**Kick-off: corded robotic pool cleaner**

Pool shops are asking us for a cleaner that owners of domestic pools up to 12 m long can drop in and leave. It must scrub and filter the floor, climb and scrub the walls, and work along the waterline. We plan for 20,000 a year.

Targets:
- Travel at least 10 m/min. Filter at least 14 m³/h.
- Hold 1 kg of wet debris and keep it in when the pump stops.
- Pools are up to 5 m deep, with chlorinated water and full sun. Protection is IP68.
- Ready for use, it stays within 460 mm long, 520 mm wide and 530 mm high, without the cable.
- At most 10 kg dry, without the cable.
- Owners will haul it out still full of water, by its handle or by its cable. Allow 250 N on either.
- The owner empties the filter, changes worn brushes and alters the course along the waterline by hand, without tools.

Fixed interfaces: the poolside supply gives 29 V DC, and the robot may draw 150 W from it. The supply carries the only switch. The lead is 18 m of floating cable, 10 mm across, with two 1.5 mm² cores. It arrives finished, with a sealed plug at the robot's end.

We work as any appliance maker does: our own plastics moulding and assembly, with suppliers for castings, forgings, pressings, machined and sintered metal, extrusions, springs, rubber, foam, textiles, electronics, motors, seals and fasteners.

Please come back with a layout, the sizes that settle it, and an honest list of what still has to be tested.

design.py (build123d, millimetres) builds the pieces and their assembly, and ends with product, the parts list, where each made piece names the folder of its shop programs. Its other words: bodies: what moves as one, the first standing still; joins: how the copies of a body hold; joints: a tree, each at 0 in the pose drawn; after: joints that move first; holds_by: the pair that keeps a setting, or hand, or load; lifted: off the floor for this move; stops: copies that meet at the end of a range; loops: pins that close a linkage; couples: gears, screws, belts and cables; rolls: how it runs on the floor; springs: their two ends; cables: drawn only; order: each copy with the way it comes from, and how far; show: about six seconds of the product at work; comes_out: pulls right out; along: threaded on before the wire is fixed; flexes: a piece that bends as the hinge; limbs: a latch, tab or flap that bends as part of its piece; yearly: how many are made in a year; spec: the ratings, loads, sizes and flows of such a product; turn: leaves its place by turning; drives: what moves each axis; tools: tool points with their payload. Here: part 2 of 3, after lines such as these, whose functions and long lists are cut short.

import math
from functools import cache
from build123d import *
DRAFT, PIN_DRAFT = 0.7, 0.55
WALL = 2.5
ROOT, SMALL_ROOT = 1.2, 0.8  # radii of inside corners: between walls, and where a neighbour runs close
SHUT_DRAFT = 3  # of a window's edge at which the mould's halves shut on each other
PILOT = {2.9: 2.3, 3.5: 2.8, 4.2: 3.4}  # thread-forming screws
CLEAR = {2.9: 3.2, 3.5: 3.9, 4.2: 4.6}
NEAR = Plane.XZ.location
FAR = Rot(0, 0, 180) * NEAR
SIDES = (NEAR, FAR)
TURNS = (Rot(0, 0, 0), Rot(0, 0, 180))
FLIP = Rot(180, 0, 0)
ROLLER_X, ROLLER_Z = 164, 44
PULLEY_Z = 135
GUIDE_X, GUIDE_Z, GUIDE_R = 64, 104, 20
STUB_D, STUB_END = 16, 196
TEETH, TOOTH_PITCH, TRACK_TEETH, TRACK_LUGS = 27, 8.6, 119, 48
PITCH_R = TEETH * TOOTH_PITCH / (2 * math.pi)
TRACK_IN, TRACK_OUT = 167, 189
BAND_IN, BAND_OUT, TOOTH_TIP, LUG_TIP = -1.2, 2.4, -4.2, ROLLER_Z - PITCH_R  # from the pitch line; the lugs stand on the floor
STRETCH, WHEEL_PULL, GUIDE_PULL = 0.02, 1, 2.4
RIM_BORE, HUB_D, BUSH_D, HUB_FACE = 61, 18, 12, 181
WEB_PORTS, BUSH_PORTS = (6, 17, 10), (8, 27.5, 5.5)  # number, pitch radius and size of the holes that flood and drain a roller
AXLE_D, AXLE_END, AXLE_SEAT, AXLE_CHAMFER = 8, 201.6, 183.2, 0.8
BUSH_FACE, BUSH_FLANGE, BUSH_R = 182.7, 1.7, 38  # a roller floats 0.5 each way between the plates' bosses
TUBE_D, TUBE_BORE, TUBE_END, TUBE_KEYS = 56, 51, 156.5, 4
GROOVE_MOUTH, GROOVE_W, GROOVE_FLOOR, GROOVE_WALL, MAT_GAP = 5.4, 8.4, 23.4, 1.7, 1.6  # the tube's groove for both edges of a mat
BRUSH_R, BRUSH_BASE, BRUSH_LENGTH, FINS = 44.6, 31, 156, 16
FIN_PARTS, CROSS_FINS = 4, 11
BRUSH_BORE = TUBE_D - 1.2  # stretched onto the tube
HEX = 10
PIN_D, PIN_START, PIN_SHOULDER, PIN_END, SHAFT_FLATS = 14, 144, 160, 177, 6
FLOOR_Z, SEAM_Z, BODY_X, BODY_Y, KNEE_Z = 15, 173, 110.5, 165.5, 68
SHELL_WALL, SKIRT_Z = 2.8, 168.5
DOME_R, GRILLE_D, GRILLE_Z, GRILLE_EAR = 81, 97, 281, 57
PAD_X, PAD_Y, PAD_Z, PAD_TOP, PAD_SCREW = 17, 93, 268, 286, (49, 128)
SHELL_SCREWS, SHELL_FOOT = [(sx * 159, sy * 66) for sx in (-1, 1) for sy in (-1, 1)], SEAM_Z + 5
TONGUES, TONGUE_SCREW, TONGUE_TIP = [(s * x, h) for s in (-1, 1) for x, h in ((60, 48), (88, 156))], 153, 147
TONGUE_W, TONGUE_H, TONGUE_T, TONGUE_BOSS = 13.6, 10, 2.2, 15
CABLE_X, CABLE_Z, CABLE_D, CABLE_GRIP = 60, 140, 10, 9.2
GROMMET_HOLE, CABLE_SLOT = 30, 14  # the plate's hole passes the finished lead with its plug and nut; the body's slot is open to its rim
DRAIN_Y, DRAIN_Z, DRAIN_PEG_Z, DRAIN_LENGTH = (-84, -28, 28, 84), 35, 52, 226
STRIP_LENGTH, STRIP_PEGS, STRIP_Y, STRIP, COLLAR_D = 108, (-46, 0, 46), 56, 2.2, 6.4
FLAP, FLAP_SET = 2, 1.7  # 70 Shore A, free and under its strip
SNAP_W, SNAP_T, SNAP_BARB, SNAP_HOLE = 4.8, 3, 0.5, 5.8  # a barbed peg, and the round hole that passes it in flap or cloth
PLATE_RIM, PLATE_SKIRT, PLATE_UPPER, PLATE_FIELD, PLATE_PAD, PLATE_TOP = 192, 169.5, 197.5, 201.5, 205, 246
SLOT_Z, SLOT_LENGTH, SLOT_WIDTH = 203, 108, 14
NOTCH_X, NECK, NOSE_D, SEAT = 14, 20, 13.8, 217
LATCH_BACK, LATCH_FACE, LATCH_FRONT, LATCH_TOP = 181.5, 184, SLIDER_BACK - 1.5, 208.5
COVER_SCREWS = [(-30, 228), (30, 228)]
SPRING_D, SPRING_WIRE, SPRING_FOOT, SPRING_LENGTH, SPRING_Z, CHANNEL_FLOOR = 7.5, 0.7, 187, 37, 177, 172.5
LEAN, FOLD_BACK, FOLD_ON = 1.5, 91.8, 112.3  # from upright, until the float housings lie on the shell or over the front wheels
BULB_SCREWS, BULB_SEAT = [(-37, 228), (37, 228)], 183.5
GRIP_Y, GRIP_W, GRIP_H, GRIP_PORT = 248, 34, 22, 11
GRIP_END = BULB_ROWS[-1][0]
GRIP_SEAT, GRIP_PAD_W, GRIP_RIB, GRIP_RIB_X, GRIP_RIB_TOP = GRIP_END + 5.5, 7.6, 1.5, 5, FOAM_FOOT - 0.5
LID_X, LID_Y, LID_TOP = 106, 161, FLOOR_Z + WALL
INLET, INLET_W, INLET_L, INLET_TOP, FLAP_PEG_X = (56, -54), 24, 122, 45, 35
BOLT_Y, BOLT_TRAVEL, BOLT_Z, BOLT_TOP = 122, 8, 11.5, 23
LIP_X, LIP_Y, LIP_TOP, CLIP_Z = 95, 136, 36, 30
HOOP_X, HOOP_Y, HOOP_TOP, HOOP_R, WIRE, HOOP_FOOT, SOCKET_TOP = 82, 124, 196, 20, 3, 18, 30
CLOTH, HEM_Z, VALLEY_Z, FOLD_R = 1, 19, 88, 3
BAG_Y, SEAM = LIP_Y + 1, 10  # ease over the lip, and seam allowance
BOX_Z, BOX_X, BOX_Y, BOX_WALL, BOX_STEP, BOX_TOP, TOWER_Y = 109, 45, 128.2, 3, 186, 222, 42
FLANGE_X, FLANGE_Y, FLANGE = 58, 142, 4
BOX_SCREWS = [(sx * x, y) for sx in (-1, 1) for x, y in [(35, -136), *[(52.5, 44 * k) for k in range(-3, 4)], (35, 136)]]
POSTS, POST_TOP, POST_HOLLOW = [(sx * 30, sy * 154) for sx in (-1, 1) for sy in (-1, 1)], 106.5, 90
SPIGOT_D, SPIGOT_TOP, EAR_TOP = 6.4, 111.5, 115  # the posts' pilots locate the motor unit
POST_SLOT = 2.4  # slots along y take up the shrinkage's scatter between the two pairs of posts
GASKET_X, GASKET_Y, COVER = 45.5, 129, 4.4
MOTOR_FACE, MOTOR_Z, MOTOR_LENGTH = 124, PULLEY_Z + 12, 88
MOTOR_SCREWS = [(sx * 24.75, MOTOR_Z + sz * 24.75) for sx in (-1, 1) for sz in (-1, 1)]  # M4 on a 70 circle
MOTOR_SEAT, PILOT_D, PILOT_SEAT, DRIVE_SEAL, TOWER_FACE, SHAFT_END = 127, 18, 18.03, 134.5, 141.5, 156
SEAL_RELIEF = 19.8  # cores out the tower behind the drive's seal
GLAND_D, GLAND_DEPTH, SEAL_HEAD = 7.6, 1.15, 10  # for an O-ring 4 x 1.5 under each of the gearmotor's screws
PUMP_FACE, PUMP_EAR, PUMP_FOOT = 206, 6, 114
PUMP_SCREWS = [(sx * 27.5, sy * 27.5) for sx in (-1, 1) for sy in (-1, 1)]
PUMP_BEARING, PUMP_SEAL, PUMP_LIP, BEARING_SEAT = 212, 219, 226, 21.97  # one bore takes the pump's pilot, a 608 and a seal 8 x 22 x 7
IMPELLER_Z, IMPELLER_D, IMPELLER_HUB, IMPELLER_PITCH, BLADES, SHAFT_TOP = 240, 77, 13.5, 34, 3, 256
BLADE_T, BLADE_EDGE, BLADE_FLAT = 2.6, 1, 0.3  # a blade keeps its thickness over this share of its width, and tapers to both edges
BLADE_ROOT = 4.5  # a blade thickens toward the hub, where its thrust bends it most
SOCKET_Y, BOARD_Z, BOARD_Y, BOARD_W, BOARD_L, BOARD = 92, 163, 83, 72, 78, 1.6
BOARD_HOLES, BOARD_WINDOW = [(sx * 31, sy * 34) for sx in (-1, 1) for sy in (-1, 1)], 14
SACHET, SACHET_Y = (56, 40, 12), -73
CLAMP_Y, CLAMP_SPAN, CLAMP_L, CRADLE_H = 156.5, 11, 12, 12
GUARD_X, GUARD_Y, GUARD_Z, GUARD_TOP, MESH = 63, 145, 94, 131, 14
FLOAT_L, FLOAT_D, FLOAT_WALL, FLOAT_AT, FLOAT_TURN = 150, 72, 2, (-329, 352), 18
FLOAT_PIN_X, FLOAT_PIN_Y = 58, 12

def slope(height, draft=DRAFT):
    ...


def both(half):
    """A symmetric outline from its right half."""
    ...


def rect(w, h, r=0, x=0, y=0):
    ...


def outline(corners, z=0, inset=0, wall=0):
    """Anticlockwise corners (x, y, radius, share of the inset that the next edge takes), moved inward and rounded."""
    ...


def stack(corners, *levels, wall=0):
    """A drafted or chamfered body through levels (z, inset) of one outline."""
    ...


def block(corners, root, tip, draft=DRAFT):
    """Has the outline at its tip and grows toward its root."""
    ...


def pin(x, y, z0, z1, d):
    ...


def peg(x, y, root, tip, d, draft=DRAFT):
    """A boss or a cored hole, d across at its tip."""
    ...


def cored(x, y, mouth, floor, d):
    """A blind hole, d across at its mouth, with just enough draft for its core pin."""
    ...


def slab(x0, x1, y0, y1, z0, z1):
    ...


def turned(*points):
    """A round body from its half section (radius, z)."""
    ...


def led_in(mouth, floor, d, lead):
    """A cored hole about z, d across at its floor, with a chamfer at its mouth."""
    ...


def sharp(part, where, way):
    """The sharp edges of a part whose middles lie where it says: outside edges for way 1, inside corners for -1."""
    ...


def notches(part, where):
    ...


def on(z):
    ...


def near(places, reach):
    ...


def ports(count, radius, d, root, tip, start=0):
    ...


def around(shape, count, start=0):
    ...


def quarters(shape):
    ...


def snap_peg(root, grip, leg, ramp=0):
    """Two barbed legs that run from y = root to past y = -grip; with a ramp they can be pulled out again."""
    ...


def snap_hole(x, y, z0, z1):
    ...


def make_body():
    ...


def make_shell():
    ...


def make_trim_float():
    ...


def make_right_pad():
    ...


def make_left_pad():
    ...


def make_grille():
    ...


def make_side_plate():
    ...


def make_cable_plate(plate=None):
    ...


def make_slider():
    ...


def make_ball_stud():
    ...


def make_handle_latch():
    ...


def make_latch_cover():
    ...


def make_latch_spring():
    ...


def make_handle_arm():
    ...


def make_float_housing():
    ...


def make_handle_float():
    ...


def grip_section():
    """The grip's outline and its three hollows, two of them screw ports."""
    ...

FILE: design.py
def make_grip():
    with BuildPart() as grip:
        with BuildSketch():
            add(Face(*grip_section()))
        extrude(amount=GRIP_END, both=True)
    return grip.part


# ---- Tracks and rollers

def track_bends():
    """Centre and radius of each bend of the free track's pitch line, clockwise from the pulley; a guide wheel bends it backward."""
    r = PITCH_R * (1 - STRETCH)
    half = [(GUIDE_X, GUIDE_Z, GUIDE_PULL - GUIDE_R - LUG_TIP), (ROLLER_X - WHEEL_PULL, LUG_TIP + r, r)]
    return [(0, PULLEY_Z - WHEEL_PULL, r), *both(half)]


def track_line(out=0):
    bends, runs = track_bends(), []
    for (x0, y0, r0), (x1, y1, r1) in zip(bends, bends[1:] + bends[:1]):
        heading = math.atan2(y1 - y0, x1 - x0) + math.asin((r1 - r0) / math.hypot(x1 - x0, y1 - y0))
        normal = Vector(-math.sin(heading), math.cos(heading))
        runs.append(Edge.make_line(Vector(x0, y0) + normal * (r0 + out), Vector(x1, y1) + normal * (r1 + out)))
    top = Vector(0, bends[0][1] + bends[0][2] + out)
    edges = [Edge.make_tangent_arc(top, (1, 0), runs[0] @ 0)]
    for run, after in zip(runs, [r @ 0 for r in runs[1:]] + [top]):
        edges += [run, Edge.make_tangent_arc(run @ 1, run % 1, after)]
    return edges


def track_places(count):
    """Places at an even pitch along the track, with y pointing out of the loop."""
    edges = track_line()
    length = sum(e.length for e in edges)
    places = []
    for k in range(count):
        run = k * length / count
        for edge in edges:
            if run <= edge.length:
                places.append(Plane(edge @ (run / edge.length), x_dir=edge % (run / edge.length), z_dir=(0, 0, 1)).location)
                break
            run -= edge.length
    return places


def wheel_phase():
    """How far the front roller is turned from the pulley, so that both mesh with the track and the floor lies between two fins."""
    x, y, r = track_bends()[2]
    tooth = min((p.position for p in track_places(TRACK_TEETH)), key=lambda p: (p - Vector(x + r, y)).length)
    first = math.degrees(math.atan2(tooth.Y - y, tooth.X - x)) - 90
    return min((first + 360 * k / TEETH for k in range(TEETH)), key=lambda turn: abs(math.remainder(turn, 360 / FINS)))


def make_track():  # moulded in the shape in which it runs
    tooth = Face(outline([(-1.45, TOOTH_TIP, 0), (1.45, TOOTH_TIP, 0), (2.4, BAND_IN + 0.4, 0), (-2.4, BAND_IN + 0.4, 0)]))
    lug = Face(outline([(-3.4, BAND_OUT - 0.6, 0), (3.4, BAND_OUT - 0.6, 0), (2.7, LUG_TIP, 0), (-2.7, LUG_TIP, 0)]))
    with BuildPart() as track:
        with BuildSketch():
            add(Face(Wire(track_line(BAND_OUT)), [Wire(track_line(BAND_IN))]))
            add([place * tooth for place in track_places(TRACK_TEETH)] + [place * lug for place in track_places(TRACK_LUGS)])
        extrude(amount=TRACK_OUT - TRACK_IN)
    return track.part


def toothed_rim(z0, z1):
    tip, root, corners = PITCH_R + BAND_IN - 0.05, PITCH_R + TOOTH_TIP - 0.3, []
    for k in range(TEETH):
        for r, across in ((tip, -2.7), (root, -1.8), (root, 1.8), (tip, 2.7)):
            angle = math.pi / 2 + 2 * math.pi * k / TEETH + math.asin(across / r)
            corners.append((r * math.cos(angle), r * math.sin(angle), 0))
    return stack(corners, (z0, 0), (z1, slope(z1 - z0, 0.6)))


def make_wheel():
    web = TUBE_END + 3
    with BuildPart() as wheel:
        add(toothed_rim(TRACK_IN - 0.3, TRACK_OUT + 0.3))
        add([peg(0, 0, TRACK_IN - 0.3, TUBE_END, 70.4), peg(0, 0, TUBE_END, TUBE_END - 20, TUBE_BORE - 1, 0.6)])
        add([peg(0, 0, TRACK_OUT + 1, web, RIM_BORE - 0.6, 0.6), peg(0, 0, TUBE_END - 21, TUBE_END, TUBE_BORE - 6.4)], mode=Mode.SUBTRACT)
        # slots for the tube's keys, hub and ribs
        add(around(block(rect(8, 4.3, 0, TUBE_BORE / 2 - 1, 0), TUBE_END - 21, TUBE_END), TUBE_KEYS, 45), mode=Mode.SUBTRACT)
        add(block(rect(GROOVE_W + 2 * GROOVE_WALL + 0.4, 9, 0, 0, TUBE_BORE / 2 - 0.5), TUBE_END - 21, TUBE_END), mode=Mode.SUBTRACT)
        add([peg(0, 0, web - 1, HUB_FACE, HUB_D - 0.6), *around(block(rect(RIM_BORE / 2 - 6.5, 1.6, 0, RIM_BORE / 4 + 4.2, 0), web - 1, 178), 6)])
        add([cored(0, 0, HUB_FACE, TUBE_END - 1, BUSH_D), *ports(*WEB_PORTS, web + 1, TUBE_END - 1, 30)], mode=Mode.SUBTRACT)
    return wheel.part


def make_flange_bush():  # 0.4 of play, since nylon swells in water
    bore, tight, face = AXLE_D / 2 + 0.2, BUSH_D / 2 + 0.03, TRACK_OUT + 0.3
    with BuildPart() as bush:
        with BuildSketch(Plane.XZ):
            Polygon((bore, 167), (tight - 0.6, 167), (tight - slope(13, PIN_DRAFT), 168), (tight, HUB_FACE), (12, HUB_FACE), (24, face), (BUSH_R, face), (BUSH_R, face + BUSH_FLANGE),
                    (23.3, face + BUSH_FLANGE), (11.3, BUSH_FACE), (bore + 0.55, BUSH_FACE), (bore + 0.15, BUSH_FACE - 0.4), align=None)
        revolve(axis=Axis.Z)
        add(ports(*BUSH_PORTS, face + BUSH_FLANGE + 1, face - 1), mode=Mode.SUBTRACT)
    return bush.part


def make_pulley():
    web = 176
    with BuildPart() as pulley:
        add(toothed_rim(TRACK_IN - 0.3, TRACK_OUT + 0.3))
        add([peg(0, 0, TRACK_OUT + 1, web + 3, RIM_BORE - 0.6), peg(0, 0, TRACK_IN - 1, web, RIM_BORE - 0.6)], mode=Mode.SUBTRACT)
        add([peg(0, 0, web + 1, PIN_SHOULDER + 0.5, HUB_D - 0.4, 0.6), peg(0, 0, web + 1, TRACK_OUT + 1, HUB_D - 0.4)])
        add(around(block(rect(RIM_BORE / 2 - 7, 2, 0, RIM_BORE / 4 + 4.2, 0), web + 1, TRACK_IN), 6))
        add(around(block(rect(5, 2, 0, HUB_D / 2 + 1.5, 0), TRACK_IN, BODY_Y + 0.3), 6))
        # it runs in the body's wall and on the plate's stub, which take the track's pull; the drive pin can rock in its flared hexagon
        add(peg(0, 0, TRACK_OUT + 2, PIN_END + 1, BUSH_D - 0.1, 0.6), mode=Mode.SUBTRACT)
        with BuildSketch(Plane.XY.offset(PIN_END + 1)):
            RegularPolygon(HEX / 2 + 0.05, 6, major_radius=False)
        extrude(amount=-20, taper=-0.6, mode=Mode.SUBTRACT)
    return pulley.part


def make_guide_wheel():
    inner, outer, mid = BODY_Y + 0.4, TRACK_OUT + 1, (TRACK_IN + TRACK_OUT) / 2
    with BuildPart() as wheel:
        with BuildSketch(Plane.XZ):
            Polygon((STUB_D / 2 + 0.35, inner + 0.5), (STUB_D / 2 + SMALL_ROOT, inner), (10.6, inner), (10.8, mid - 1.3), (GUIDE_R - 2.6, mid - 1.3), (GUIDE_R - 2.3, TRACK_IN),
                    (GUIDE_R - 0.12, TRACK_IN), (GUIDE_R, mid), (GUIDE_R - 0.12, TRACK_OUT), (GUIDE_R - 2.3, TRACK_OUT), (GUIDE_R - 2.6, mid + 1.3), (10.8, mid + 1.3), (10.6, outer),
                    (STUB_D / 2 + SMALL_ROOT, outer), (STUB_D / 2 + 0.05, outer - 0.7), align=None)
        revolve(axis=Axis.Z)
        fillet(notches(wheel, lambda p: abs(p.Z - mid) < 2), ROOT)
    return wheel.part


def tube_section():
    with BuildSketch() as section:
        Circle(TUBE_D / 2)
        with PolarLocations(TUBE_D / 2, TUBE_KEYS):
            Rectangle(2.6, 4)
        Circle(TUBE_BORE / 2, mode=Mode.SUBTRACT)
        with PolarLocations(TUBE_BORE / 2, TUBE_KEYS, 45):
            Rectangle(5, 4)
        Circle(TUBE_D / 2 + 1.3, mode=Mode.INTERSECT)
        # a groove with two lips takes the place of one key
        with Locations((0, GROOVE_FLOOR - GROOVE_WALL)):
            Rectangle(GROOVE_W + 2 * GROOVE_WALL, 4.5, align=(Align.CENTER, Align.MIN))
        with Locations((0, GROOVE_FLOOR)):
            Rectangle(GROOVE_W, 2.7, align=(Align.CENTER, Align.MIN), mode=Mode.SUBTRACT)
            Rectangle(GROOVE_MOUTH, 8, align=(Align.CENTER, Align.MIN), mode=Mode.SUBTRACT)
    return section.sketch


def make_roller_tube():
    section = tube_section()
    with BuildPart() as tube:
        extrude(section, amount=TUBE_END, both=True)
    return tube.part


def make_brush():  # a mat that is wrapped round the tube; moulded curled
    part, step = BRUSH_LENGTH / FIN_PARTS, BRUSH_LENGTH / CROSS_FINS
    fin = Face(outline([(BRUSH_BASE - 1, -1.2, 0), (BRUSH_R, -0.7, 0), (BRUSH_R, 0.7, 0), (BRUSH_BASE - 1, 1.2, 0)]))
    cross = Face(outline([(BRUSH_BASE - 1, -3.6, 0), (BRUSH_R - 2, -3.6, 0), (BRUSH_R - 2, 3.6, 0), (BRUSH_BASE - 1, 3.6, 0)]))
    fins = [Solid.extrude(Pos(0, 0, k * part + 0.75) * fin, (0, 0, part - 1.5)) for k in range(FIN_PARTS)]
    crosses = [Solid.extrude(Pos(0, 0, (k + 0.5) * step - 0.8) * cross, (0, 0, 1.6)) for k in range(CROSS_FINS)]
    neck, barb, floor = GROOVE_MOUTH / 2, GROOVE_MOUTH / 2 + 0.8, GROOVE_FLOOR + 0.2
    with BuildPart() as brush:
        with BuildSketch():
            Circle(BRUSH_BASE - 0.3)
            with PolarLocations(BRUSH_BASE - 0.3, FINS, 180 / FINS):
                Rectangle(1.6, 3.2)  # root of each fin
            Circle(BRUSH_BORE / 2, mode=Mode.SUBTRACT)
            with PolarLocations(TUBE_D / 2, TUBE_KEYS):
                Rectangle(2.6, 4, mode=Mode.SUBTRACT)
            # each edge ends in a barbed rib that is pressed into the tube's groove
            add(Face(outline(both([(neck - 0.6, floor, 0), (barb, floor + 1.8, 0), (barb, floor + 2.5, 0), (neck, floor + 2.5, 0), (neck, BRUSH_BASE - 1, 0)]))))
            Rectangle(MAT_GAP, BRUSH_R, align=(Align.CENTER, Align.MIN), mode=Mode.SUBTRACT)
        extrude(amount=BRUSH_LENGTH)
        add([s for f in fins for s in around(f, FINS, 180 / FINS)] + [s for c in crosses for s in around(c, FINS, 90)[1:]])
    return brush.part


def make_axle():
    with BuildPart() as axle:
        Cylinder(AXLE_D / 2, 2 * AXLE_END)
        chamfer(axle.edges().filter_by(GeomType.CIRCLE), AXLE_CHAMFER)
    return axle.part


def make_drive_pin():  # a loose coupling between the two flats of the gearmotor's shaft and the pulley's hexagon
    shoulder, end, depth = PIN_SHOULDER - PIN_START, PIN_END - PIN_START, SHAFT_END - PIN_START + 0.3
    with BuildPart() as drive:
        add(peg(0, 0, shoulder, 0, PIN_D - 0.3, 0.6))
        with BuildSketch(Plane.XY.offset(shoulder)):
            RegularPolygon(HEX / 2 + 0.04, 6, major_radius=False)
        extrude(amount=end - shoulder)
        add(turned((0, end), (4.6, end), (6.3, end - 1.7), (6.3, end + 1), (0, end + 1)), mode=Mode.SUBTRACT)
        add(peg(0, 0, 0, depth, 8.1, PIN_DRAFT) & block(rect(12, SHAFT_FLATS + 0.1), 0, depth, PIN_DRAFT), mode=Mode.SUBTRACT)
        add([peg(0, 0, -0.1, 0.8, 7.8, 45) & block(rect(12, SHAFT_FLATS), -0.1, 0.8, 45), cored(0, 0, end, shoulder, 4.5)], mode=Mode.SUBTRACT)
    return drive.part


# ---- Lid, flaps and bag

def inlets(grow, root, tip):
    return around(block(rect(INLET_W + 2 * grow, INLET_L + 2 * grow, 1 + grow, *INLET), root, tip, 1), 2)


def clip_holes(reach=LIP_X + 1):
    return [turn * Plane.YZ.location * snap_hole(0, CLIP_Z, LIP_X - 4, reach) for turn in TURNS]


def make_lid():
    with BuildPart() as lid:
        add(stack(rect(2 * LID_X, 2 * LID_Y, 9), (FLOOR_Z - 1, 0.5), (FLOOR_Z, 0), (LID_TOP, 0.05)))
        add(stack(rect(2 * LID_X - 6, 2 * LID_Y - 6, 6), (FLOOR_Z - 1.2, -0.3), (FLOOR_Z, 0.4)), mode=Mode.SUBTRACT)
        add(block(rect(30, 2 * LID_Y + 4), FLOOR_Z - 2, FLOOR_Z, 20), mode=Mode.SUBTRACT)
        add(quarters(peg(LID_X - 8, LID_Y - 8, FLOOR_Z, FLOOR_Z - 1.5, 3, 25)))
        # lip for the bag, sockets for its supports
        add(stack(rect(2 * LIP_X, 2 * LIP_Y, 3), (LID_TOP - 0.5, 0), (LIP_TOP, 0.2)) - block(rect(2 * LIP_X - 4.8, 2 * LIP_Y - 4.8, 1.6), LIP_TOP + 1, LID_TOP - 1))
        add(quarters(peg(HOOP_X, HOOP_Y, LID_TOP - 0.5, SOCKET_TOP, 7.5)))
        add(quarters(cored(HOOP_X, HOOP_Y, SOCKET_TOP, HOOP_FOOT, WIRE + 0.15)) + clip_holes(), mode=Mode.SUBTRACT)
        # two staggered inlets, with posts for their flaps
        add(inlets(2.2, LID_TOP - 0.5, INLET_TOP))
        fillet(notches(lid, on(LID_TOP)), ROOT)
        posts = [(FLAP_PEG_X, INLET[1] + y) for y in STRIP_PEGS]
        rack = block(rect(1.6, 2 * STRIP_PEGS[-1], 0, FLAP_PEG_X, INLET[1]), LID_TOP - 0.5, INLET_TOP) + [peg(x, y, LID_TOP - 0.5, INLET_TOP, 7.2) for x, y in posts]
        add(around(rack.fillet(ROOT, notches(rack, lambda p: True)), 2))
        fillet(notches(lid, on(LID_TOP)), SMALL_ROOT)
        add(inlets(0, FLOOR_Z - 1, INLET_TOP + 1) + [p for x, y in posts for p in around(cored(x, y, INLET_TOP, LID_TOP + 1, PILOT[3.5]), 2)], mode=Mode.SUBTRACT)
        # guides, end ribs and slot of each latch
        add([p for y in (-4, 11, 26) for p in quarters(block(rect(1.8, 6, 0, 13.7, BOLT_Y + y), FLOOR_Z + 0.2, BOLT_Z + 0.5, 2))])
        add(quarters(block(rect(1.4, 9, 0, 5, BOLT_Y - BOLT_TRAVEL - 17), FLOOR_Z + 0.2, BOLT_Z + 1, 3)))
        with BuildSketch(Plane.XY.offset(FLOOR_Z)):
            with Locations((0, BOLT_Y - BOLT_TRAVEL / 2), (0, -BOLT_Y + BOLT_TRAVEL / 2)):
                SlotCenterToCenter(BOLT_TRAVEL, 9.8, rotation=90)
        extrude(amount=WALL, mode=Mode.SUBTRACT)
    return lid.part


def make_lid_latch():
    reach = BODY_Y + 0.5 - BOLT_Y
    with BuildPart() as latch:
        add(stack(rect(25, 46, 2, 0, 11), (BOLT_Z, 0.6), (BOLT_Z + 0.6, 0.06), (FLOOR_Z, 0)))
        add(Solid.make_loft([outline(rect(w, end - 30, 0.8, 0, (end + 30) / 2), z) for z, w, end in ((BOLT_Z, 11.8, reach - 1.5), (BOLT_Z + 1.2, 11.9, reach - 0.05), (FLOOR_Z - 0.4, 12, reach))], ruled=True))
        add([block(rect(w, 1.2, 0, 0, 3.6 * k - 6), BOLT_Z + 0.1, BOLT_Z - 0.9, 25) for k, w in enumerate((15, 15, 15, 15, 15, 15, 13, 8))])
        add(peg(0, 0, FLOOR_Z, BOLT_TOP, 9.4))
        add(cored(0, 0, BOLT_TOP, BOLT_Z + 2, PILOT[3.5]), mode=Mode.SUBTRACT)
    return latch.part


def make_latch_cap():
    low = LID_TOP + 0.55
    with BuildPart() as cap:
        with BuildSketch(Plane.XZ):
            Polygon((4.9, low), (10, low), (9.95, low + 2), (7, low + 2), (6.8, BOLT_TOP + 2), (CLEAR[3.5] / 2, BOLT_TOP + 2), (CLEAR[3.5] / 2, BOLT_TOP), (4.8, BOLT_TOP), align=None)
        revolve(axis=Axis.Z)
    return cap.part


# Each flap: its length, its edges measured from its row of holes, their places and their size.
INLET_FLAP = (INLET_L + 8, -7, 37, STRIP_PEGS, COLLAR_D + 0.2)
DRAIN_FLAP = (DRAIN_LENGTH, -6, 30, [s * STRIP_Y + y for s in (-1, 1) for y in STRIP_PEGS], SNAP_HOLE)


def flap(length, back, front, holes, d):
    with BuildPart() as sheet:
        with BuildSketch():
            with Locations(((back + front) / 2, 0)):
                RectangleRounded(front - back, length, 2)
            with Locations(*[(0, y) for y in holes]):
                Circle(d / 2, mode=Mode.SUBTRACT)
        extrude(amount=FLAP)
    return sheet.part


def make_inlet_flap():
    return flap(*INLET_FLAP)


def make_drain_flap():
    return flap(*DRAIN_FLAP)


def make_inlet_strip():
    with BuildPart() as strip:
        add(stack(rect(9, STRIP_LENGTH, 2), (0, 0), (STRIP, 0.1)))
        # collars take the screws' force and set the flap's squeeze
        add([peg(0, y, 0, -FLAP_SET, COLLAR_D - 0.1, 1.5) for y in STRIP_PEGS])
        with Locations(*[(0, y, STRIP) for y in STRIP_PEGS]):
            Hole(CLEAR[3.5] / 2)
    return strip.part


def make_drain_strip():
    with BuildPart() as strip:
        add(stack(rect(STRIP_LENGTH, STRIP, 0.5, 0, STRIP / 2), (-4, 0.05), (0, 0), (4, 0.05)))
        with Locations(*[(x, 0) for x in STRIP_PEGS]):
            add(snap_peg(0.5, FLAP_SET + 3.05, 0.9))
    return strip.part


def make_bag_support():
    with BuildPart() as hoop:
        with BuildLine(Plane.YZ) as path:
            FilletPolyline((-HOOP_Y, HOOP_FOOT), (-HOOP_Y, HOOP_TOP), (HOOP_Y, HOOP_TOP), (HOOP_Y, HOOP_FOOT), radius=HOOP_R)
        with BuildSketch(Plane((0, -HOOP_Y, HOOP_FOOT))):
            Circle(WIRE / 2)
        sweep(path=path.line)
    return hoop.part


RIDGE_R, RIDGE_Z = LIP_X - HOOP_X, HOOP_TOP + WIRE / 2


def bag_corners():
    """The bag's inside: up from the lip, over a support and down under the motor guard."""
    inner = HOOP_X - RIDGE_R
    return both([(LIP_X, HEM_Z, 0), (LIP_X, RIDGE_Z, FOLD_R), (inner, RIDGE_Z, FOLD_R), (inner, VALLEY_Z, FOLD_R + CLOTH)])


def make_bag_panel():
    with BuildPart() as panel:
        with BuildSketch():
            add(Face(outline(bag_corners(), inset=-CLOTH)))
            add(Face(outline(bag_corners())), mode=Mode.SUBTRACT)
            with Locations((0, HEM_Z - 5)):
                Rectangle(300, 10, mode=Mode.SUBTRACT)
        extrude(amount=BAG_Y + CLOTH, both=True)
        with Locations(Plane((0, CLIP_Z, 0), z_dir=(1, 0, 0))):
            Cylinder(SNAP_HOLE / 2, 300, mode=Mode.SUBTRACT)
    return panel.part


def seam_flaps():
    """Start, end and the way outward of each straight edge of the bag's end that carries a seam allowance; it is notched at the corners and over the lip."""
    corners = [Vector(x, max(y, LIP_TOP + 1 - FOLD_R)) for x, y, _ in bag_corners()]
    ways = [(b - a).normalized() for a, b in zip(corners, corners[1:])]
    notch = lambda corner, way: SEAM + 1 if corner.Y == VALLEY_Z else FOLD_R + 1 if way.Y else FOLD_R - 1
    return [(a + way * notch(a, way), b - way * notch(b, way), Vector(way.Y, -way.X)) for a, b, way in zip(corners, corners[1:], ways)]


def bag_end_face():
    """The bag's end, less the strip along its top that goes into the fold."""
    return Face(outline(bag_corners())) & Face(outline(rect(2 * LIP_X + 2, RIDGE_Z - 2 * CLOTH, 0, 0, RIDGE_Z / 2 - CLOTH)))


def make_bag_end():
    """Its seam allowance is folded inward, and the panel is sewn over it."""
    with BuildPart() as end:
        with BuildSketch():
            add(bag_end_face())
        extrude(amount=CLOTH)
        for start, stop, out in seam_flaps():
            way = stop - start
            fold = Plane(start - out * 2 * CLOTH - Vector(0, 0, CLOTH), x_dir=out, z_dir=-way)
            with BuildSketch(fold):
                Rectangle(2 * CLOTH, 2 * CLOTH, align=Align.MIN)
            extrude(amount=-way.length, mode=Mode.SUBTRACT)
            with BuildSketch(fold):
                Circle(2 * CLOTH)
                Circle(CLOTH, mode=Mode.SUBTRACT)
                Rectangle(2 * CLOTH, 2 * CLOTH, align=Align.MIN, mode=Mode.INTERSECT)
                with Locations((CLOTH, 0)):
                    Rectangle(CLOTH, SEAM - CLOTH, align=(Align.MIN, Align.MAX))
            extrude(amount=-way.length)
    return end.part


def make_elastic_hem():
    with BuildPart() as hem:
        with BuildSketch():
            RectangleRounded(2 * (LIP_X + CLOTH + 1), 2 * (BAG_Y + CLOTH + 1), 1.5)
            Rectangle(2 * (LIP_X + CLOTH), 2 * (BAG_Y + CLOTH), mode=Mode.SUBTRACT)
        extrude(amount=6)
    return hem.part


def make_bag_clip():
    with BuildPart() as clip:
        with BuildSketch():
            with Locations((0, 3.2)):
                RectangleRounded(13, 6.4, 0.6)
            Rectangle(9.4, 9.2, mode=Mode.SUBTRACT)
        extrude(amount=SNAP_T / 2, both=True)
        add(snap_peg(5.1, CLOTH + 2.3, 1.45, 0.25))
    return clip.part


# ---- Motor unit

def box_form(wall=0):
    top = BOX_TOP - wall
    form = stack(rect(2 * BOX_X, 2 * BOX_Y, 9), (BOX_Z - bool(wall), 0), (top, slope(top - BOX_Z)), wall=wall)
    form -= around(block(rect(120, 120, 0, 0, TOWER_Y + 60 - wall), BOX_TOP + 1, BOX_STEP - wall, 1), 2)
    # The edges of its roofs and its tower are round: half a wall inside, and a wall more outside.
    form = form.fillet(BOX_WALL / 2 + wall, notches(form, on(BOX_STEP - wall)))
    return form.fillet(1.5 * BOX_WALL - wall, sharp(form, lambda p: p.Z > BOX_STEP - wall - 0.01, 1))


def flange_outline():
    return rect(2 * FLANGE_X, 2 * FLANGE_Y, 8)


def bearing_seat(floor, mouth, stock):
    """A seat with its lead-in; stock is what the mould leaves on each side for boring, and half of it runs out as draft."""
    r, out = BEARING_SEAT / 2, math.copysign(1, mouth - floor)
    return turned((0, floor), (r - stock, floor), (r - stock / 2, mouth - out * (0.6 + stock / 2)), (r + 0.6, mouth), (r + 0.6, mouth + out), (0, mouth + out))


def drive_holes(stock=0):
    """Seats of the seal and of the gearmotor's pilot, the pocket under them, and the gearmotor's screw holes with their glands."""
    holes = [Pos(0, PULLEY_Z) * bearing_seat(DRIVE_SEAL, TOWER_FACE, stock), pin(0, PULLEY_Z, MOTOR_FACE - 1, DRIVE_SEAL, PILOT_SEAT - 2 * stock),
             peg(0, PULLEY_Z, DRIVE_SEAL + 0.1, BOX_Y + 1, SEAL_RELIEF),
             block(rect(24, 13.6, 0.6, 0, BOX_Z + FLANGE + 8), FLANGE_Y + 1, BOX_Y + 0.2, 0.6) - peg(0, PULLEY_Z, BOX_Y, FLANGE_Y + 2, 27.2, 0.6)]
    for x, h in MOTOR_SCREWS:
        holes += [pin(x, h, MOTOR_FACE - 1, MOTOR_SEAT, 4.3), pin(x, h, MOTOR_SEAT - GLAND_DEPTH, MOTOR_SEAT, GLAND_D), pin(x, h, MOTOR_SEAT, BOX_Y + 1, SEAL_HEAD + 0.8)]
    return [NEAR * hole for hole in holes]


def slot(width, x, y):
    return rect(width, width + POST_SLOT, width / 2 - 0.1, x, y)

def make_motor_box(stock=0):
    flange_top, ceiling = BOX_Z + FLANGE, BOX_TOP - BOX_WALL
    with BuildPart() as box:
        add(box_form())
        # flange with its screw bosses, and four ears
        add(stack(flange_outline(), (BOX_Z, 0), (flange_top, 0.1)))
        fillet(notches(box, on(flange_top)), BOX_WALL / 2)
        add([block(rect(15, 25, 5, x, y - math.copysign(5.7, y)), BOX_Z, flange_top, 1.5) for x, y in POSTS])
        add([peg(x, y, flange_top - 1, BOX_Z + 15, 7.6) for x, y in BOX_SCREWS] + [peg(x, y, flange_top - 1, EAR_TOP, 10) for x, y in POSTS if y < 0])
        add([block(slot(10.4, x, y), flange_top - 1, EAR_TOP) for x, y in POSTS if y > 0])
        fillet(notches(box, lambda p: on(flange_top)(p) and near(BOX_SCREWS, 5)(p)), SMALL_ROOT)
        add([Solid.make_loft([outline(rect(w, t, 0, math.copysign(BOX_X - 2 + w / 2, x), y), z) for z, w, t in ((flange_top - 1, 8, 2.4), (BOX_Z + 14, 7.8, 2.1), (170, 2, 1))], ruled=True)
             for x, y in BOX_SCREWS if abs(y) < BOX_Y])
        # towers for the two shafts' seals
        arch = lambda y, less: Plane.XZ.offset(y) * outline(both([(14.8, flange_top - 1, 0), (14.3, PULLEY_Z + 14.5, 14)]), wall=less)
        add(Solid.extrude(Face(arch(BOX_Y - 2, 0)), (0, BOX_Y - 2 - TOWER_FACE, 0)))
        add(peg(0, 0, BOX_TOP - 1, PUMP_LIP + 2.5, 27.5, 1))
        fillet(notches(box, on(BOX_TOP)), BOX_WALL / 2)
        add(box_form(BOX_WALL), mode=Mode.SUBTRACT)
        # seats of gearmotor, pump motor and board
        add([slab(x - 5, x + 5, -MOTOR_FACE, -MOTOR_FACE - 2, MOTOR_Z - 30, BOX_STEP - 2) for x, _ in MOTOR_SCREWS[::2]])
        add([block(rect(2, 6, 0, s * 31.7, -MOTOR_FACE + 1.5), BOX_STEP - 2, MOTOR_Z - 30, PIN_DRAFT) for s in (-1, 1)])  # these cheeks take its torque
        add([peg(0, 0, ceiling + 1, PUMP_FACE + 1, 28), *[peg(x, y, ceiling + 1, PUMP_FACE, 9) for x, y in PUMP_SCREWS]])
        add([peg(x, BOARD_Y + y, BOX_STEP - 2, BOARD_Z, 6.2) for x, y in BOARD_HOLES])
        fillet(notches(box, on(ceiling)) + notches(box, lambda p: on(BOX_STEP - BOX_WALL)(p) and p.Y > 0), ROOT)
        add([bearing_seat(PUMP_LIP, PUMP_FACE + 1, stock), pin(0, 0, PUMP_LIP, PUMP_LIP + 3, 15), pin(0, SOCKET_Y, BOX_STEP - 4, BOX_STEP + 1, 20.3), *drive_holes(stock)], mode=Mode.SUBTRACT)
        add([cored(x, y, PUMP_FACE, ceiling, PILOT[4.2]) for x, y in PUMP_SCREWS] + [cored(x, BOARD_Y + y, BOARD_Z, BOX_STEP - 3, PILOT[2.9]) for x, y in BOARD_HOLES]
            + [cored(x, y, BOX_Z, BOX_Z + 13, PILOT[3.5]) for x, y in BOX_SCREWS], mode=Mode.SUBTRACT)
        # the pilots fit closely at the drive end only; at the far end pilots and screws stand in slots
        for x, y in POSTS:
            if y < 0:
                add([Pos(x, y) * led_in(BOX_Z, SPIGOT_TOP + 0.3, SPIGOT_D + 0.2, 0.4), pin(x, y, BOX_Z, EAR_TOP, CLEAR[4.2])], mode=Mode.SUBTRACT)
            else:
                add([stack(slot(SPIGOT_D + 0.7, x, y), (BOX_Z, -0.45), (BOX_Z + 0.4, -0.05), (SPIGOT_TOP + 0.3, 0)), stack(slot(CLEAR[4.2] + 0.2, x, y), (BOX_Z, 0), (EAR_TOP, -0.06))], mode=Mode.SUBTRACT)
    return box.part


def gasket_ring(width, z0, z1):
    line = rect(2 * GASKET_X, 2 * GASKET_Y, 9)
    return stack(line, (z0, -width / 2), (z1, -width / 2)) - stack(line, (z0, width / 2), (z1, width / 2))


def make_box_cover():
    under = BOX_Z - COVER
    with BuildPart() as cover:
        add(stack(flange_outline(), (under, 0.1), (BOX_Z, 0)))
        add(gasket_ring(3.8, BOX_Z - 2.4, BOX_Z), mode=Mode.SUBTRACT)
        add(block(rect(2 * BOX_X - 10, 2 * BOX_Y - 10, 5), BOX_Z + 1, BOX_Z - 1, 20), mode=Mode.SUBTRACT)
        add(block(rect(*[size + 3.4 for size in SACHET[:2]], 4, 0, SACHET_Y), BOX_Z - 1.2, BOX_Z + 5, 1) - block(rect(*SACHET[:2], 2.5, 0, SACHET_Y), BOX_Z + 6, BOX_Z - 1.3, 1))
        add([block(rect(2 * GASKET_X, 2, 0, 0, y), under + 0.2, under - 6, 1.5) for y in (-GASKET_Y, *range(-88, 89, 44), GASKET_Y)])
        add([block(rect(2, 2 * GASKET_Y, 0, s * 16, 0), under + 0.2, under - 6, 1.5) for s in (-1, 1)])
        add([pin(x, y, under, BOX_Z, CLEAR[3.5]) for x, y in BOX_SCREWS], mode=Mode.SUBTRACT)
    return cover.part


def make_box_gasket():  # 3 high in a groove of 2.4
    with BuildPart() as gasket:
        add(gasket_ring(2.5, 0, 3))
    return gasket.part


def guard_form(wall=0):
    return stack(rect(2 * GUARD_X, 2 * GUARD_Y, 7), (GUARD_Z + wall, 2), (GUARD_Z + wall + 1.6, 0.45), (GUARD_TOP + bool(wall), 0), wall=wall)


def guard_windows(turn):
    return [turn * Plane.YZ.location * block(rect(MESH - 3.5, 10, 0, MESH * k, z), GUARD_X + 1, GUARD_X - 4.5, 2) for k in range(-9, 10) for z in (GUARD_Z + 10, GUARD_Z + 26)]


def guard_ends(length):
    """Both ends are cut down to the box's ears."""
    return around(block(rect(200, length, 0, 0, GUARD_Y - 9 + length / 2), GUARD_TOP + 1, BOX_Z, SHUT_DRAFT), 2)


def make_motor_guard():
    with BuildPart() as guard:
        add(guard_form())
        add(guard_ends(30), mode=Mode.SUBTRACT)
        add([block(rect(15, 18, 4, x, y - math.copysign(2.5, y)), BOX_Z, POST_TOP, 1.5) for x, y in POSTS])
        add(guard_form(2.2), mode=Mode.SUBTRACT)
        with BuildSketch(Plane.XY.offset(GUARD_Z)):
            with GridLocations(MESH, MESH, 8, 20):
                Rectangle(MESH - 3.5, MESH - 3.5)
        extrude(amount=2.2, mode=Mode.SUBTRACT)
        add(guard_windows(TURNS[0]) + guard_windows(TURNS[1]), mode=Mode.SUBTRACT)
        # all four holes are slots, so that it fits either way round
        with BuildSketch(Plane.XY.offset(POST_TOP)):
            with Locations(*POSTS):
                SlotCenterToCenter(POST_SLOT, SPIGOT_D + 0.6, rotation=90)
        extrude(amount=BOX_Z - POST_TOP, mode=Mode.SUBTRACT)
    return guard.part


def cable_grip():
    """The bore that squeezes the cable, with two ridges."""
    r, end = CABLE_GRIP / 2, CLAMP_L / 2
    ridges = [point for y in (-2.5, 2.5) for point in ((r, y - 1), (r - 0.5, y), (r, y + 1))]
    return Rot(-90, 0, 0) * turned((0, -end - 1), (r + 0.9, -end - 1), (r, 1 - end), *ridges, (r, end - 1), (r + 0.9, end), (r + 0.9, end + 6), (0, end + 6))


def clamp_hollow():
    return block(rect(CABLE_SLOT - 5, 2.8, 0.6, 0, CLAMP_L / 2 + 1.5), 0, SEAM_Z - CABLE_Z - 9.5, PIN_DRAFT)


def make_cable_clamp():
    """The anchor's upper half. Its tongue slides down the slot in the body's wall, which takes the cable's pull, and the shell keeps it there."""
    face, outside, top = CLAMP_L / 2, BODY_Y - CLAMP_Y + 0.3, SEAM_Z - CABLE_Z - 0.1
    with BuildPart() as clamp:
        add(stack(rect(2 * CLAMP_SPAN + 10, CLAMP_L, 2), (0, 0), (3, 0.05)))
        add(stack(rect(CABLE_SLOT, CLAMP_L - 1, 1, 0, 0.4), (1, 0), (CABLE_GRIP / 2 + 3, 0.1)))
        add(stack(rect(2 * CLAMP_SPAN, 2.2, 0.5, 0, face - 1.1), (1, 0.02), (top - 8, 0.26)))
        add(stack(rect(CABLE_SLOT - 0.3, outside - face + 1.6, 0, 0, (face + outside) / 2), (0, 0), (top - 6, 0.26)))
        add(stack(rect(CABLE_SLOT - 0.8, 2.2, 0, 0, outside - 1.5), (top - 6.5, 0), (top, 0.07)))
        add(stack(rect(2 * CLAMP_SPAN - 2, 1.6, 0.5, 0, outside + 0.8), (0, 0), (top - 6.2, 0.26)))
        add([cable_grip(), clamp_hollow()], mode=Mode.SUBTRACT)
        add([pin(s * CLAMP_SPAN, -1, 0, 4, CLEAR[3.5]) for s in (-1, 1)], mode=Mode.SUBTRACT)
    return clamp.part


def make_cable_cradle():
    """The anchor's lower half."""
    with BuildPart() as cradle:
        add(stack(rect(2 * CLAMP_SPAN + 10, CLAMP_L, 2), (-2.5, 0.05), (0, 0)))
        add(stack(rect(CABLE_SLOT, CLAMP_L - 1, 1, 0, 0.4), (-CABLE_GRIP / 2 - 3, 0.1), (-1, 0)))
        add([peg(s * CLAMP_SPAN, -1, -1, -CRADLE_H, 7.2) for s in (-1, 1)])
        add([stack(rect(2 * CLAMP_SPAN, 2, 0, 0, -1), (-CRADLE_H + 1, 0.12), (-1, 0))])
        add([cable_grip(), *[cored(s * CLAMP_SPAN, -1, 0, -CRADLE_H - 1, PILOT[3.5]) for s in (-1, 1)]], mode=Mode.SUBTRACT)
    return cradle.part


def blade(below, above, more=0, draft=0, edge=1, root=1):
    """A left-handed blade of even pitch, which lifts water as it turns about +z; below and above are measured from its middle, and edge and root are the shares of them at its edges and in the hub."""
    sections, lean, hub, tip = [], slope(below, draft), 4, IMPELLER_D / 2 + 1
    for r, half in ((hub, 4), (12, 11), (21, 19), (30, 27), (tip, 33)):
        rise = -IMPELLER_PITCH / 360 * math.degrees(math.atan(half / r))
        middle = 1 + (root - 1) * ((tip - r) / (tip - hub)) ** 2
        side = lambda out, off: [(u * (half + out), 9.5 + u * rise * (1 + out / half) + off * share) for u, share in ((1, edge), (BLADE_FLAT, middle), (-BLADE_FLAT, middle), (-1, edge))]
        spread = 2 * lean * r / IMPELLER_D
        sections.append(Wire.make_polygon([(r, y, z) for y, z in side(more, above)] + [(r + 2 * spread - lean, y, z) for y, z in reversed(side(more + lean + spread, -below))]))
    return Solid.make_loft(sections)


def make_impeller():
    shaft = SHAFT_TOP - IMPELLER_Z
    with BuildPart() as impeller:
        add(around(blade(BLADE_T / 2, BLADE_T / 2, edge=BLADE_EDGE / BLADE_T, root=BLADE_ROOT / BLADE_T) & pin(0, 0, -5, 25, IMPELLER_D), BLADES))
        add(peg(0, 0, 0, shaft + 2.5, IMPELLER_HUB - 0.4, 0.6))
        with BuildSketch(Plane.XY.offset(shaft)):
            Circle(3.01)
            with Locations((4.51, 0)):
                Rectangle(4, 8, mode=Mode.SUBTRACT)
        extrude(amount=-shaft, taper=-0.6, mode=Mode.SUBTRACT)
        Hole(1.7)
    return impeller.part


def make_board():
    with BuildPart() as board:
        with BuildSketch():
            RectangleRounded(BOARD_W, BOARD_L, 3)
            with Locations(*BOARD_HOLES):
                Circle(CLEAR[2.9] / 2, mode=Mode.SUBTRACT)
            with Locations((0, SOCKET_Y - BOARD_Y)):
                Circle(BOARD_WINDOW / 2, mode=Mode.SUBTRACT)
        extrude(amount=BOARD)
    return board.part


# ---- Cable float

def egg(wall=0):
    with BuildPart() as form:
        with BuildSketch():
            Ellipse(FLOAT_L / 2 - wall, FLOAT_D / 2 - wall)
            split(bisect_by=Plane.XZ, keep=Keep.BOTTOM)
        revolve(axis=Axis.X)
    return form.part


def make_float_half():
    outer, room, middle = egg(), egg(FLOAT_WALL), egg(FLOAT_WALL / 2)
    with BuildPart() as half:
        add(outer)
        add(room, mode=Mode.SUBTRACT)
        add(slab(-90, 90, -50, 50, -50, 0), mode=Mode.SUBTRACT)
        Cylinder(CABLE_D / 2, FLOAT_L + 2, rotation=(0, 90, 0), mode=Mode.SUBTRACT)
        add([block(rect(2.4, 8, 0.6, x, s * y), 45, 5, 1) for x, y in ((-42, 19), (0, 25), (42, 19)) for s in (-1, 1)], mode=Mode.SUBTRACT)
        # pins on one side and sockets on the other locate the halves for welding
        for x in (-FLOAT_PIN_X, FLOAT_PIN_X):
            add([peg(x, FLOAT_PIN_Y, 30, 0, 3.6) & middle, peg(x, -FLOAT_PIN_Y, 30, 0, 5.6) & middle, peg(x, FLOAT_PIN_Y, 0, -3, 2.8)])
            add(cored(x, -FLOAT_PIN_Y, 0, 16, 3.1), mode=Mode.SUBTRACT)
    return half.part


def make_float_core():  # part of the finished lead, threaded on before its plugs are fitted
    form = egg(FLOAT_WALL)
    with BuildPart() as core:
        add(form)
        Box(FLOAT_L - 44, FLOAT_D, FLOAT_D, mode=Mode.INTERSECT)
        Cylinder(CABLE_GRIP / 2, FLOAT_L, rotation=(0, 90, 0), mode=Mode.SUBTRACT)
    return core.part


# ---- Bought parts

def ring(bore, outside, height):
    with BuildPart() as part:
        with BuildSketch():
            Circle(outside / 2)
            Circle(bore / 2, mode=Mode.SUBTRACT)
        extrude(amount=height)
    return part.part


def screw(d, length, head, height, point):
    with BuildPart() as part:
        with BuildSketch(Plane.XZ):
            Polygon((0, -length), (d / 2 - point / 2, -length), (d / 2, point - length), (d / 2, 0), (head / 2, 0), (head / 2, height * 0.55), (head * 0.32, height), (0, height), align=None)
        revolve(axis=Axis.Z)
        with BuildSketch(Plane.XY.offset(height)):
            Rectangle(head * 0.5, d * 0.2)
            Rectangle(d * 0.2, head * 0.5)
        extrude(amount=-height * 0.6, mode=Mode.SUBTRACT)
    return part.part


def make_tapping_screw(d, length):
    return screw(d, length, 1.9 * d, 0.83 * d, 0.8 * d)


def make_o_ring(bore, cord):
    with BuildPart() as o_ring:
        Torus((bore + cord) / 2, cord / 2)
    return o_ring.part


def make_lip_seal():
    """8 x 22 x 7 as sold: 0.2 over its bore and 0.6 under its shaft, with the sprung lip toward the water."""
    r = 11.1
    with BuildPart() as seal:
        add(turned((3.9, 0.6), (7, 0.6), (7.5, 0), (r, 0), (r, 7), (r - 1.5, 7), (r - 1.5, 2), (5.8, 2), (5.8, 6), (4.3, 6), (3.7, 5), (4.5, 2.5), (3.9, 1.2)))
    return seal.part


def make_gearmotor():
    """Output face on z = 0, shaft 12 below the axis of the case."""
    with BuildPart() as motor:
        with BuildSketch():
            RectangleRounded(60, 60, 5)
        extrude(amount=-10)
        add(turned((0, -10), (29, -10), (29, -30), (27.5, -30), (27.5, -72), (29, -72), (29, -MOTOR_LENGTH + 4), (25, -MOTOR_LENGTH), (0, -MOTOR_LENGTH)))
        pilot = DRIVE_SEAL - MOTOR_FACE - 1  # holds the output's ball bearing
        add(Pos(0, PULLEY_Z - MOTOR_Z) * turned((0, 0), (PILOT_D / 2, 0), (PILOT_D / 2, pilot - 1), (PILOT_D / 2 - 1, pilot), (0, pilot)))
        add([pin(x, h - MOTOR_Z, -10, 0, 4) for x, h in MOTOR_SCREWS] + [pin(0, PULLEY_Z - MOTOR_Z, -20, pilot, 8.1)], mode=Mode.SUBTRACT)
    return motor.part


def make_gearmotor_shaft():
    """Two flats carry the torque; its tip and their run-outs slope by 20 degrees to pass the seal."""
    end, start, flat = SHAFT_END - MOTOR_FACE, PIN_START - MOTOR_FACE - 0.2, SHAFT_FLATS / 2
    with BuildPart() as shaft:
        add(turned((0, -20), (3.99, -20), (3.99, end - 2), (3.25, end), (0, end)))
        add(around(Solid.extrude(Face(Wire.make_polygon([(-5, flat, end), (-5, flat, start), (-5, flat + 1, start - 2.75), (-5, flat + 1, end)])), (10, 0, 0)), 2), mode=Mode.SUBTRACT)
    return shaft.part


def make_pump_motor():
    under = PUMP_FACE - PUMP_EAR
    with BuildPart() as motor:
        add(turned((0, PUMP_FOOT), (12, PUMP_FOOT), (13, PUMP_FOOT + 8), (30, PUMP_FOOT + 8), (32, PUMP_FOOT + 10), (32, under), (33, under), (33, PUMP_FACE),
                   (10.95, PUMP_FACE), (10.95, PUMP_BEARING), (9, PUMP_BEARING), (9, PUMP_FACE), (0, PUMP_FACE)))
        add(around(stack(rect(22, 11, 5, 33.5, 0), (under, 0), (PUMP_FACE, 0)), 4, 45))
        add(around(slab(11, 31, -5, 5, PUMP_FOOT + 2, PUMP_FOOT + 9), 2))
        add([pin(x, y, under, PUMP_FACE, CLEAR[4.2]) for x, y in PUMP_SCREWS] + [pin(0, 0, PUMP_FOOT + 15, PUMP_FACE, 8.1)], mode=Mode.SUBTRACT)
    return motor.part


def make_pump_shaft():
    """A cone of 16 degrees leads it through bearing and seal."""
    with BuildPart() as shaft:
        add(turned((0, PUMP_FOOT + 15), (3.99, PUMP_FOOT + 15), (3.99, IMPELLER_Z - 3.5), (3, IMPELLER_Z), (3, SHAFT_TOP - 0.4), (2.6, SHAFT_TOP), (0, SHAFT_TOP)))
        add([slab(2.5, 5, -5, 5, IMPELLER_Z, SHAFT_TOP), pin(0, 0, SHAFT_TOP - 10, SHAFT_TOP, 3)], mode=Mode.SUBTRACT)
    return shaft.part


def make_socket():
    """M20 x 1.5 through the wall, M24 x 1.5 for the plug's nut, with its own face seal and a key."""
    with BuildPart() as socket:
        add(turned((0, -13), (10, -13), (10, 0), (14, 0), (14, 3), (12, 3), (12, 15), (8.5, 15), (8.5, 4), (0, 4)))
        add(slab(7, 9, -1, 1, 4, 14))
    return socket.part


def make_socket_nut():
    with BuildPart() as nut:
        with BuildSketch():
            RegularPolygon(13, 6, major_radius=False)
            Circle(10, mode=Mode.SUBTRACT)
        extrude(amount=5)
    return nut.part


def make_plug():
    with BuildPart() as plug:
        add(turned((0, 4.2), (8.4, 4.2), (8.4, 15), (10.5, 15), (10.5, 18), (7, 18), (6.2, 27), (0, 27)))
        add(slab(6.9, 9, -1.1, 1.1, 4, 14.5), mode=Mode.SUBTRACT)
    return plug.part


def make_plug_nut():
    with BuildPart() as nut:
        add(turned((12, 6), (14.5, 6), (14.5, 20), (13.5, 21), (7.5, 21), (7.5, 18), (12, 18)))
        add(around(pin(15.2, 0, 8, 22, 3), 12), mode=Mode.SUBTRACT)
    return nut.part


def make_grommet():
    """Slit, so that it goes round the finished cable."""
    r, bore = GROMMET_HOLE / 2, CABLE_D / 2
    with BuildPart() as grommet:
        add(turned((bore, -WALL - 2), (r + 0.5, -WALL - 2), (r + 1.5, -WALL), (r, -WALL), (r, 0), (r + 3.5, 0), (r + 2.5, 2.2), (13, 2.5), (12, 5.5), (9.5, 5.5), (9, 3), (bore, 3)))
        add(slab(-0.15, 0.15, -20, 0, -6, 6), mode=Mode.SUBTRACT)
    return grommet.part


def make_sachet():
    with BuildPart() as sachet:
        Box(*SACHET, align=(Align.CENTER, Align.CENTER, Align.MIN))
        fillet(sachet.edges(), 3)
    return sachet.part


def make_supply_plug():
    with BuildPart() as plug:
        add(turned((0, 0), (6.5, 0), (9, 22), (14, 24), (14, 42), (9, 42), (9, 50), (0, 50)))
        add(slab(8, 10.5, -1, 1, 42, 50))
    return plug.part


# ---- Places

HANDLE = [side * Pos(s * NOTCH_X, SLOT_Z) * Rot(0, 0, s * LEAN) for side, s in zip(SIDES, (1, -1))]
PHASE = wheel_phase()
ROLLERS = [NEAR * Pos(s * ROLLER_X, ROLLER_Z) for s in (1, -1)]
MESHED = [place * Rot(0, 0, s * PHASE) for place, s in zip(ROLLERS, (1, -1))]
ENDS = (Rot(0, 0, 0), Rot(0, 180, 0))
DRIVE = NEAR * Pos(0, PULLEY_Z)
BOARD_AT = Pos(0, BOARD_Y, BOARD_Z) * Rot(0, 180, 0)
INLET_AT = [turn * Pos(FLAP_PEG_X, INLET[1], INLET_TOP) for turn in TURNS]
DRAIN_AT = [turn * Plane((BODY_X, 0, DRAIN_PEG_Z), x_dir=(0, 0, -1), z_dir=(1, 0, 0)).location for turn in TURNS]
BOLTS = [turn * Pos(0, BOLT_Y) for turn in TURNS]
FLOAT = Pos(*FLOAT_AT, FLOAT_D / 2) * Rot(0, 0, FLOAT_TURN) * Rot(90, 0, 0)
SUPPLY_PLUG = Pos(*FLOAT_AT, 14) * Rot(0, 0, FLOAT_TURN) * Pos(-FLOAT_L / 2 - 90, 0) * Rot(0, -90, 0)

if __name__ == "__main__":
    plate, pad_r, pad_l, arm, bulb, foam = make_side_plate(), make_right_pad(), make_left_pad(), make_handle_arm(), make_float_housing(), make_handle_float()
    slider, stud, latch, latch_cover, spring = make_slider(), make_ball_stud(), make_handle_latch(), make_latch_cover(), make_latch_spring()
    track, wheel, bush, pulley, guide = make_track(), make_wheel(), make_flange_bush(), make_pulley(), make_guide_wheel()
    tube, brush, axle = make_roller_tube(), make_brush(), make_axle()
    bolt, cap, wave, seal = make_lid_latch(), make_latch_cap(), ring(10.5, 20, 0.5), make_lip_seal()
    inlet_flap, inlet_strip, drain_flap, drain_strip = make_inlet_flap(), make_inlet_strip(), make_drain_flap(), make_drain_strip()
    hoop, bag_end, clip, float_half = make_bag_support(), make_bag_end(), make_bag_clip(), make_float_half()
    largest, large, medium, long, short, small = (make_tapping_screw(*size) for size in ((4.2, 19), (4.2, 16), (3.5, 13), (3.5, 16), (3.5, 9.5), (2.9, 9.5)))
    motor_screw, o_ring = screw(4, 12, SEAL_HEAD, 3.1, 0.5), make_o_ring(4, 1.5)
    assembly = Compound(children=[
        make_body(),  # Body-1
        make_shell(),  # Shell-1
        make_trim_float(),  # Trim float-1
        *[turn * pad_r for turn in TURNS],  # Right pad
        *[turn * pad_l for turn in TURNS],  # Left pad
        Pos(0, 0, GRILLE_Z) * make_grille(),  # Grille-1
        NEAR * plate,  # Side plate-1
        FAR * make_cable_plate(plate),  # Cable plate-1
        FAR * Pos(-CABLE_X, CABLE_Z, PLATE_FIELD) * make_grommet(),  # Grommet-1
        *[side * Pos(s * NOTCH_X, SLOT_Z) * slider for side, s in zip(SIDES, (1, -1))],  # Slider
        *[side * latch for side in SIDES],  # Handle latch
        *[side * latch_cover for side in SIDES],  # Latch cover
        *[side * Pos(0, SPRING_FOOT, SPRING_Z) * Rot(-90, 0, 0) * spring for side in SIDES],  # Latch spring
        *[place * stud for place in HANDLE],  # Ball stud
        *[place * arm for place in HANDLE],  # Handle arm
        *[place * bulb for place in HANDLE],  # Float housing
        *[place * foam for place in HANDLE],  # Handle float
        HANDLE[0] * Pos(0, GRIP_Y) * make_grip(),  # Grip-1
        *[side * Pos(0, 0, TRACK_IN) * track for side in SIDES],  # Track
        *[place * end * wheel for place in MESHED for end in ENDS],  # Wheel
        *[place * end * bush for place in MESHED for end in ENDS],  # Flange bush
        *[place * tube for place in MESHED],  # Roller tube
        *[place * end * Pos(0, 0, 0.1) * brush for place in MESHED for end in ENDS],  # Brush
        *[place * axle for place in ROLLERS],  # Axle
        *[side * Pos(0, PULLEY_Z) * pulley for side in SIDES],  # Pulley
        *[side * Pos(s * GUIDE_X, GUIDE_Z) * guide for side in SIDES for s in (1, -1)],  # Guide wheel
        DRIVE * Pos(0, 0, PIN_START) * make_drive_pin(),  # Drive pin-1
        make_lid(),  # Lid-1
        *[place * bolt for place in BOLTS],  # Lid latch
        *[place * cap for place in BOLTS],  # Latch cap
        *[place * Pos(0, 0, LID_TOP) * wave for place in BOLTS],  # Wave washer
        *[place * inlet_flap for place in INLET_AT],  # Inlet flap
        *[place * drain_flap for place in DRAIN_AT],  # Drain flap
        *[place * Pos(0, 0, FLAP_SET) * inlet_strip for place in INLET_AT],  # Inlet strip
        *[place * Pos(0, s * STRIP_Y, FLAP_SET) * Plane.YZ.location * drain_strip for place in DRAIN_AT for s in (-1, 1)],  # Drain strip
        *[Pos(s * HOOP_X, 0) * hoop for s in (1, -1)],  # Bag support
        NEAR * make_bag_panel(),  # Bag panel-1
        *[side * Pos(0, 0, BAG_Y) * bag_end for side in SIDES],  # Bag end
        Pos(0, 0, HEM_Z) * make_elastic_hem(),  # Elastic hem-1
        *[turn * Pos(LIP_X + CLOTH, 0, CLIP_Z) * Rot(0, 0, -90) * clip for turn in TURNS],  # Bag clip
        make_motor_box(),  # Motor box-1
        make_box_cover(),  # Box cover-1
        Pos(0, 0, BOX_Z - 2.4) * make_box_gasket(),  # Box gasket-1
        make_motor_guard(),  # Motor guard-1
        NEAR * Pos(0, MOTOR_Z, MOTOR_FACE) * make_gearmotor(),  # Gearmotor-1
        DRIVE * Pos(0, 0, MOTOR_FACE) * make_gearmotor_shaft(),  # Gearmotor shaft-1
        make_pump_motor(),  # Pump motor-1
        make_pump_shaft(),  # Pump shaft-1
        Pos(0, 0, PUMP_BEARING) * ring(8, 12.5, 7),  # Bearing inner ring-1
        Pos(0, 0, PUMP_BEARING) * ring(12.6, 22, 7),  # Bearing outer ring-1
        DRIVE * Pos(0, 0, DRIVE_SEAL) * seal,  # Drive seal-1
        Pos(0, 0, PUMP_SEAL) * seal,  # Pump seal-1
        Pos(0, 0, IMPELLER_Z) * make_impeller(),  # Impeller-1
        Pos(0, 0, SHAFT_TOP + 2.5) * screw(3, 10, 5.6, 2.4, 0.4),  # Impeller screw-1
        BOARD_AT * make_board(),  # Board-1
        Pos(0, SACHET_Y, BOX_Z - 1) * make_sachet(),  # Desiccant-1
        Pos(0, SOCKET_Y, BOX_STEP) * make_socket(),  # Socket-1
        Pos(0, SOCKET_Y, BOX_STEP - BOX_WALL - 5) * make_socket_nut(),  # Socket nut-1
        Pos(0, SOCKET_Y, BOX_STEP) * make_plug(),  # Cable plug-1
        Pos(0, SOCKET_Y, BOX_STEP) * make_plug_nut(),  # Plug nut-1
        Pos(CABLE_X, CLAMP_Y, CABLE_Z) * make_cable_clamp(),  # Cable clamp-1
        Pos(CABLE_X, CLAMP_Y, CABLE_Z) * make_cable_cradle(),  # Cable cradle-1
        *[FLOAT * turn * float_half for turn in (Rot(0, 0, 0), FLIP)],  # Float half
        FLOAT * make_float_core(),  # Float core-1
        SUPPLY_PLUG * make_supply_plug(),  # Supply plug-1
        *[NEAR * Pos(x, h, MOTOR_SEAT - GLAND_DEPTH / 2) * o_ring for x, h in MOTOR_SCREWS],  # Screw O-ring
        *[NEAR * Pos(x, h, MOTOR_SEAT) * motor_screw for x, h in MOTOR_SCREWS],  # Motor screw
        *[Pos(x, y, PUMP_FACE - PUMP_EAR) * FLIP * large for x, y in PUMP_SCREWS],  # Pump screw
        *[Pos(x, BOARD_Y + y, BOARD_Z - BOARD) * FLIP * small for x, y in BOARD_HOLES],  # Board screw
        *[Pos(x, y, BOX_Z - COVER) * FLIP * long for x, y in BOX_SCREWS],  # Box screw
        *[Pos(x, y, EAR_TOP) * largest for x, y in POSTS],  # Post screw
        *[Pos(CABLE_X + s * CLAMP_SPAN, CLAMP_Y - 1, CABLE_Z + 3) * medium for s in (-1, 1)],  # Clamp screw
        *[Pos(x, y, SEAM_Z - WALL) * FLIP * largest for x, y in SHELL_SCREWS],  # Shell screw
        *[turn * Pos(s * PAD_SCREW[0], PAD_SCREW[1], PAD_Z - SHELL_WALL) * FLIP * medium for s in (1, -1) for turn in TURNS],  # Pad screw
        *[Pos(0, s * GRILLE_EAR, GRILLE_Z - 1.2) * short for s in (-1, 1)],  # Grille screw
        *[side * Pos(x, h - TONGUE_T, TONGUE_SCREW) * Rot(90, 0, 0) * large for side in SIDES for x, h in TONGUES],  # Plate screw
        *[side * Pos(x, h, LATCH_BACK - 0.3 - WALL) * FLIP * medium for side in SIDES for x, h in COVER_SCREWS],  # Cover screw
        *[place * Pos(0, 0, SEAT) * long for place in HANDLE],  # Pivot screw
        *[place * Pos(x, y, BULB_SEAT) * FLIP * large for place in HANDLE for x, y in BULB_SCREWS],  # Housing screw
        *[place * Pos(s * GRIP_PORT, GRIP_Y, GRIP_SEAT) * long for place in HANDLE for s in (-1, 1)],  # Grip screw
        *[place * Pos(0, 0, BOLT_TOP + 2) * short for place in BOLTS],  # Cap screw
        *[place * Pos(0, y, FLAP_SET + STRIP) * medium for place in INLET_AT for y in STRIP_PEGS],  # Flap screw
    ])


# ---- The product

X, Y, Z = [1, 0, 0], [0, 1, 0], [0, 0, 1]
BACK, NEARER, DOWN = [-1, 0, 0], [0, -1, 0], [0, 0, -1]
YELLOW, BLACK, MATT, WHITE, GREY, BLUE = "#f5dc00 plastic", "#08080a plastic", "#26262a plastic", "#f2f2f0 plastic", "#9aa0a4 plastic", "#1f5fae plastic"
ACETAL, STAINLESS = "acetal (POM)", "stainless steel 316"


def made(name, material, finish, **more):
    return {name: {"folder": name.lower().replace(" ", "_"), "material": material, "finish": finish, **more}}


def copies(name, *numbers):
    return [f"{name}-{n}" for n in numbers]


def put(what, way=None, travel=30, **more):
    return {"put": [what] if isinstance(what, str) else what, **({"from": way, "travel": travel} if way else {}), **more}
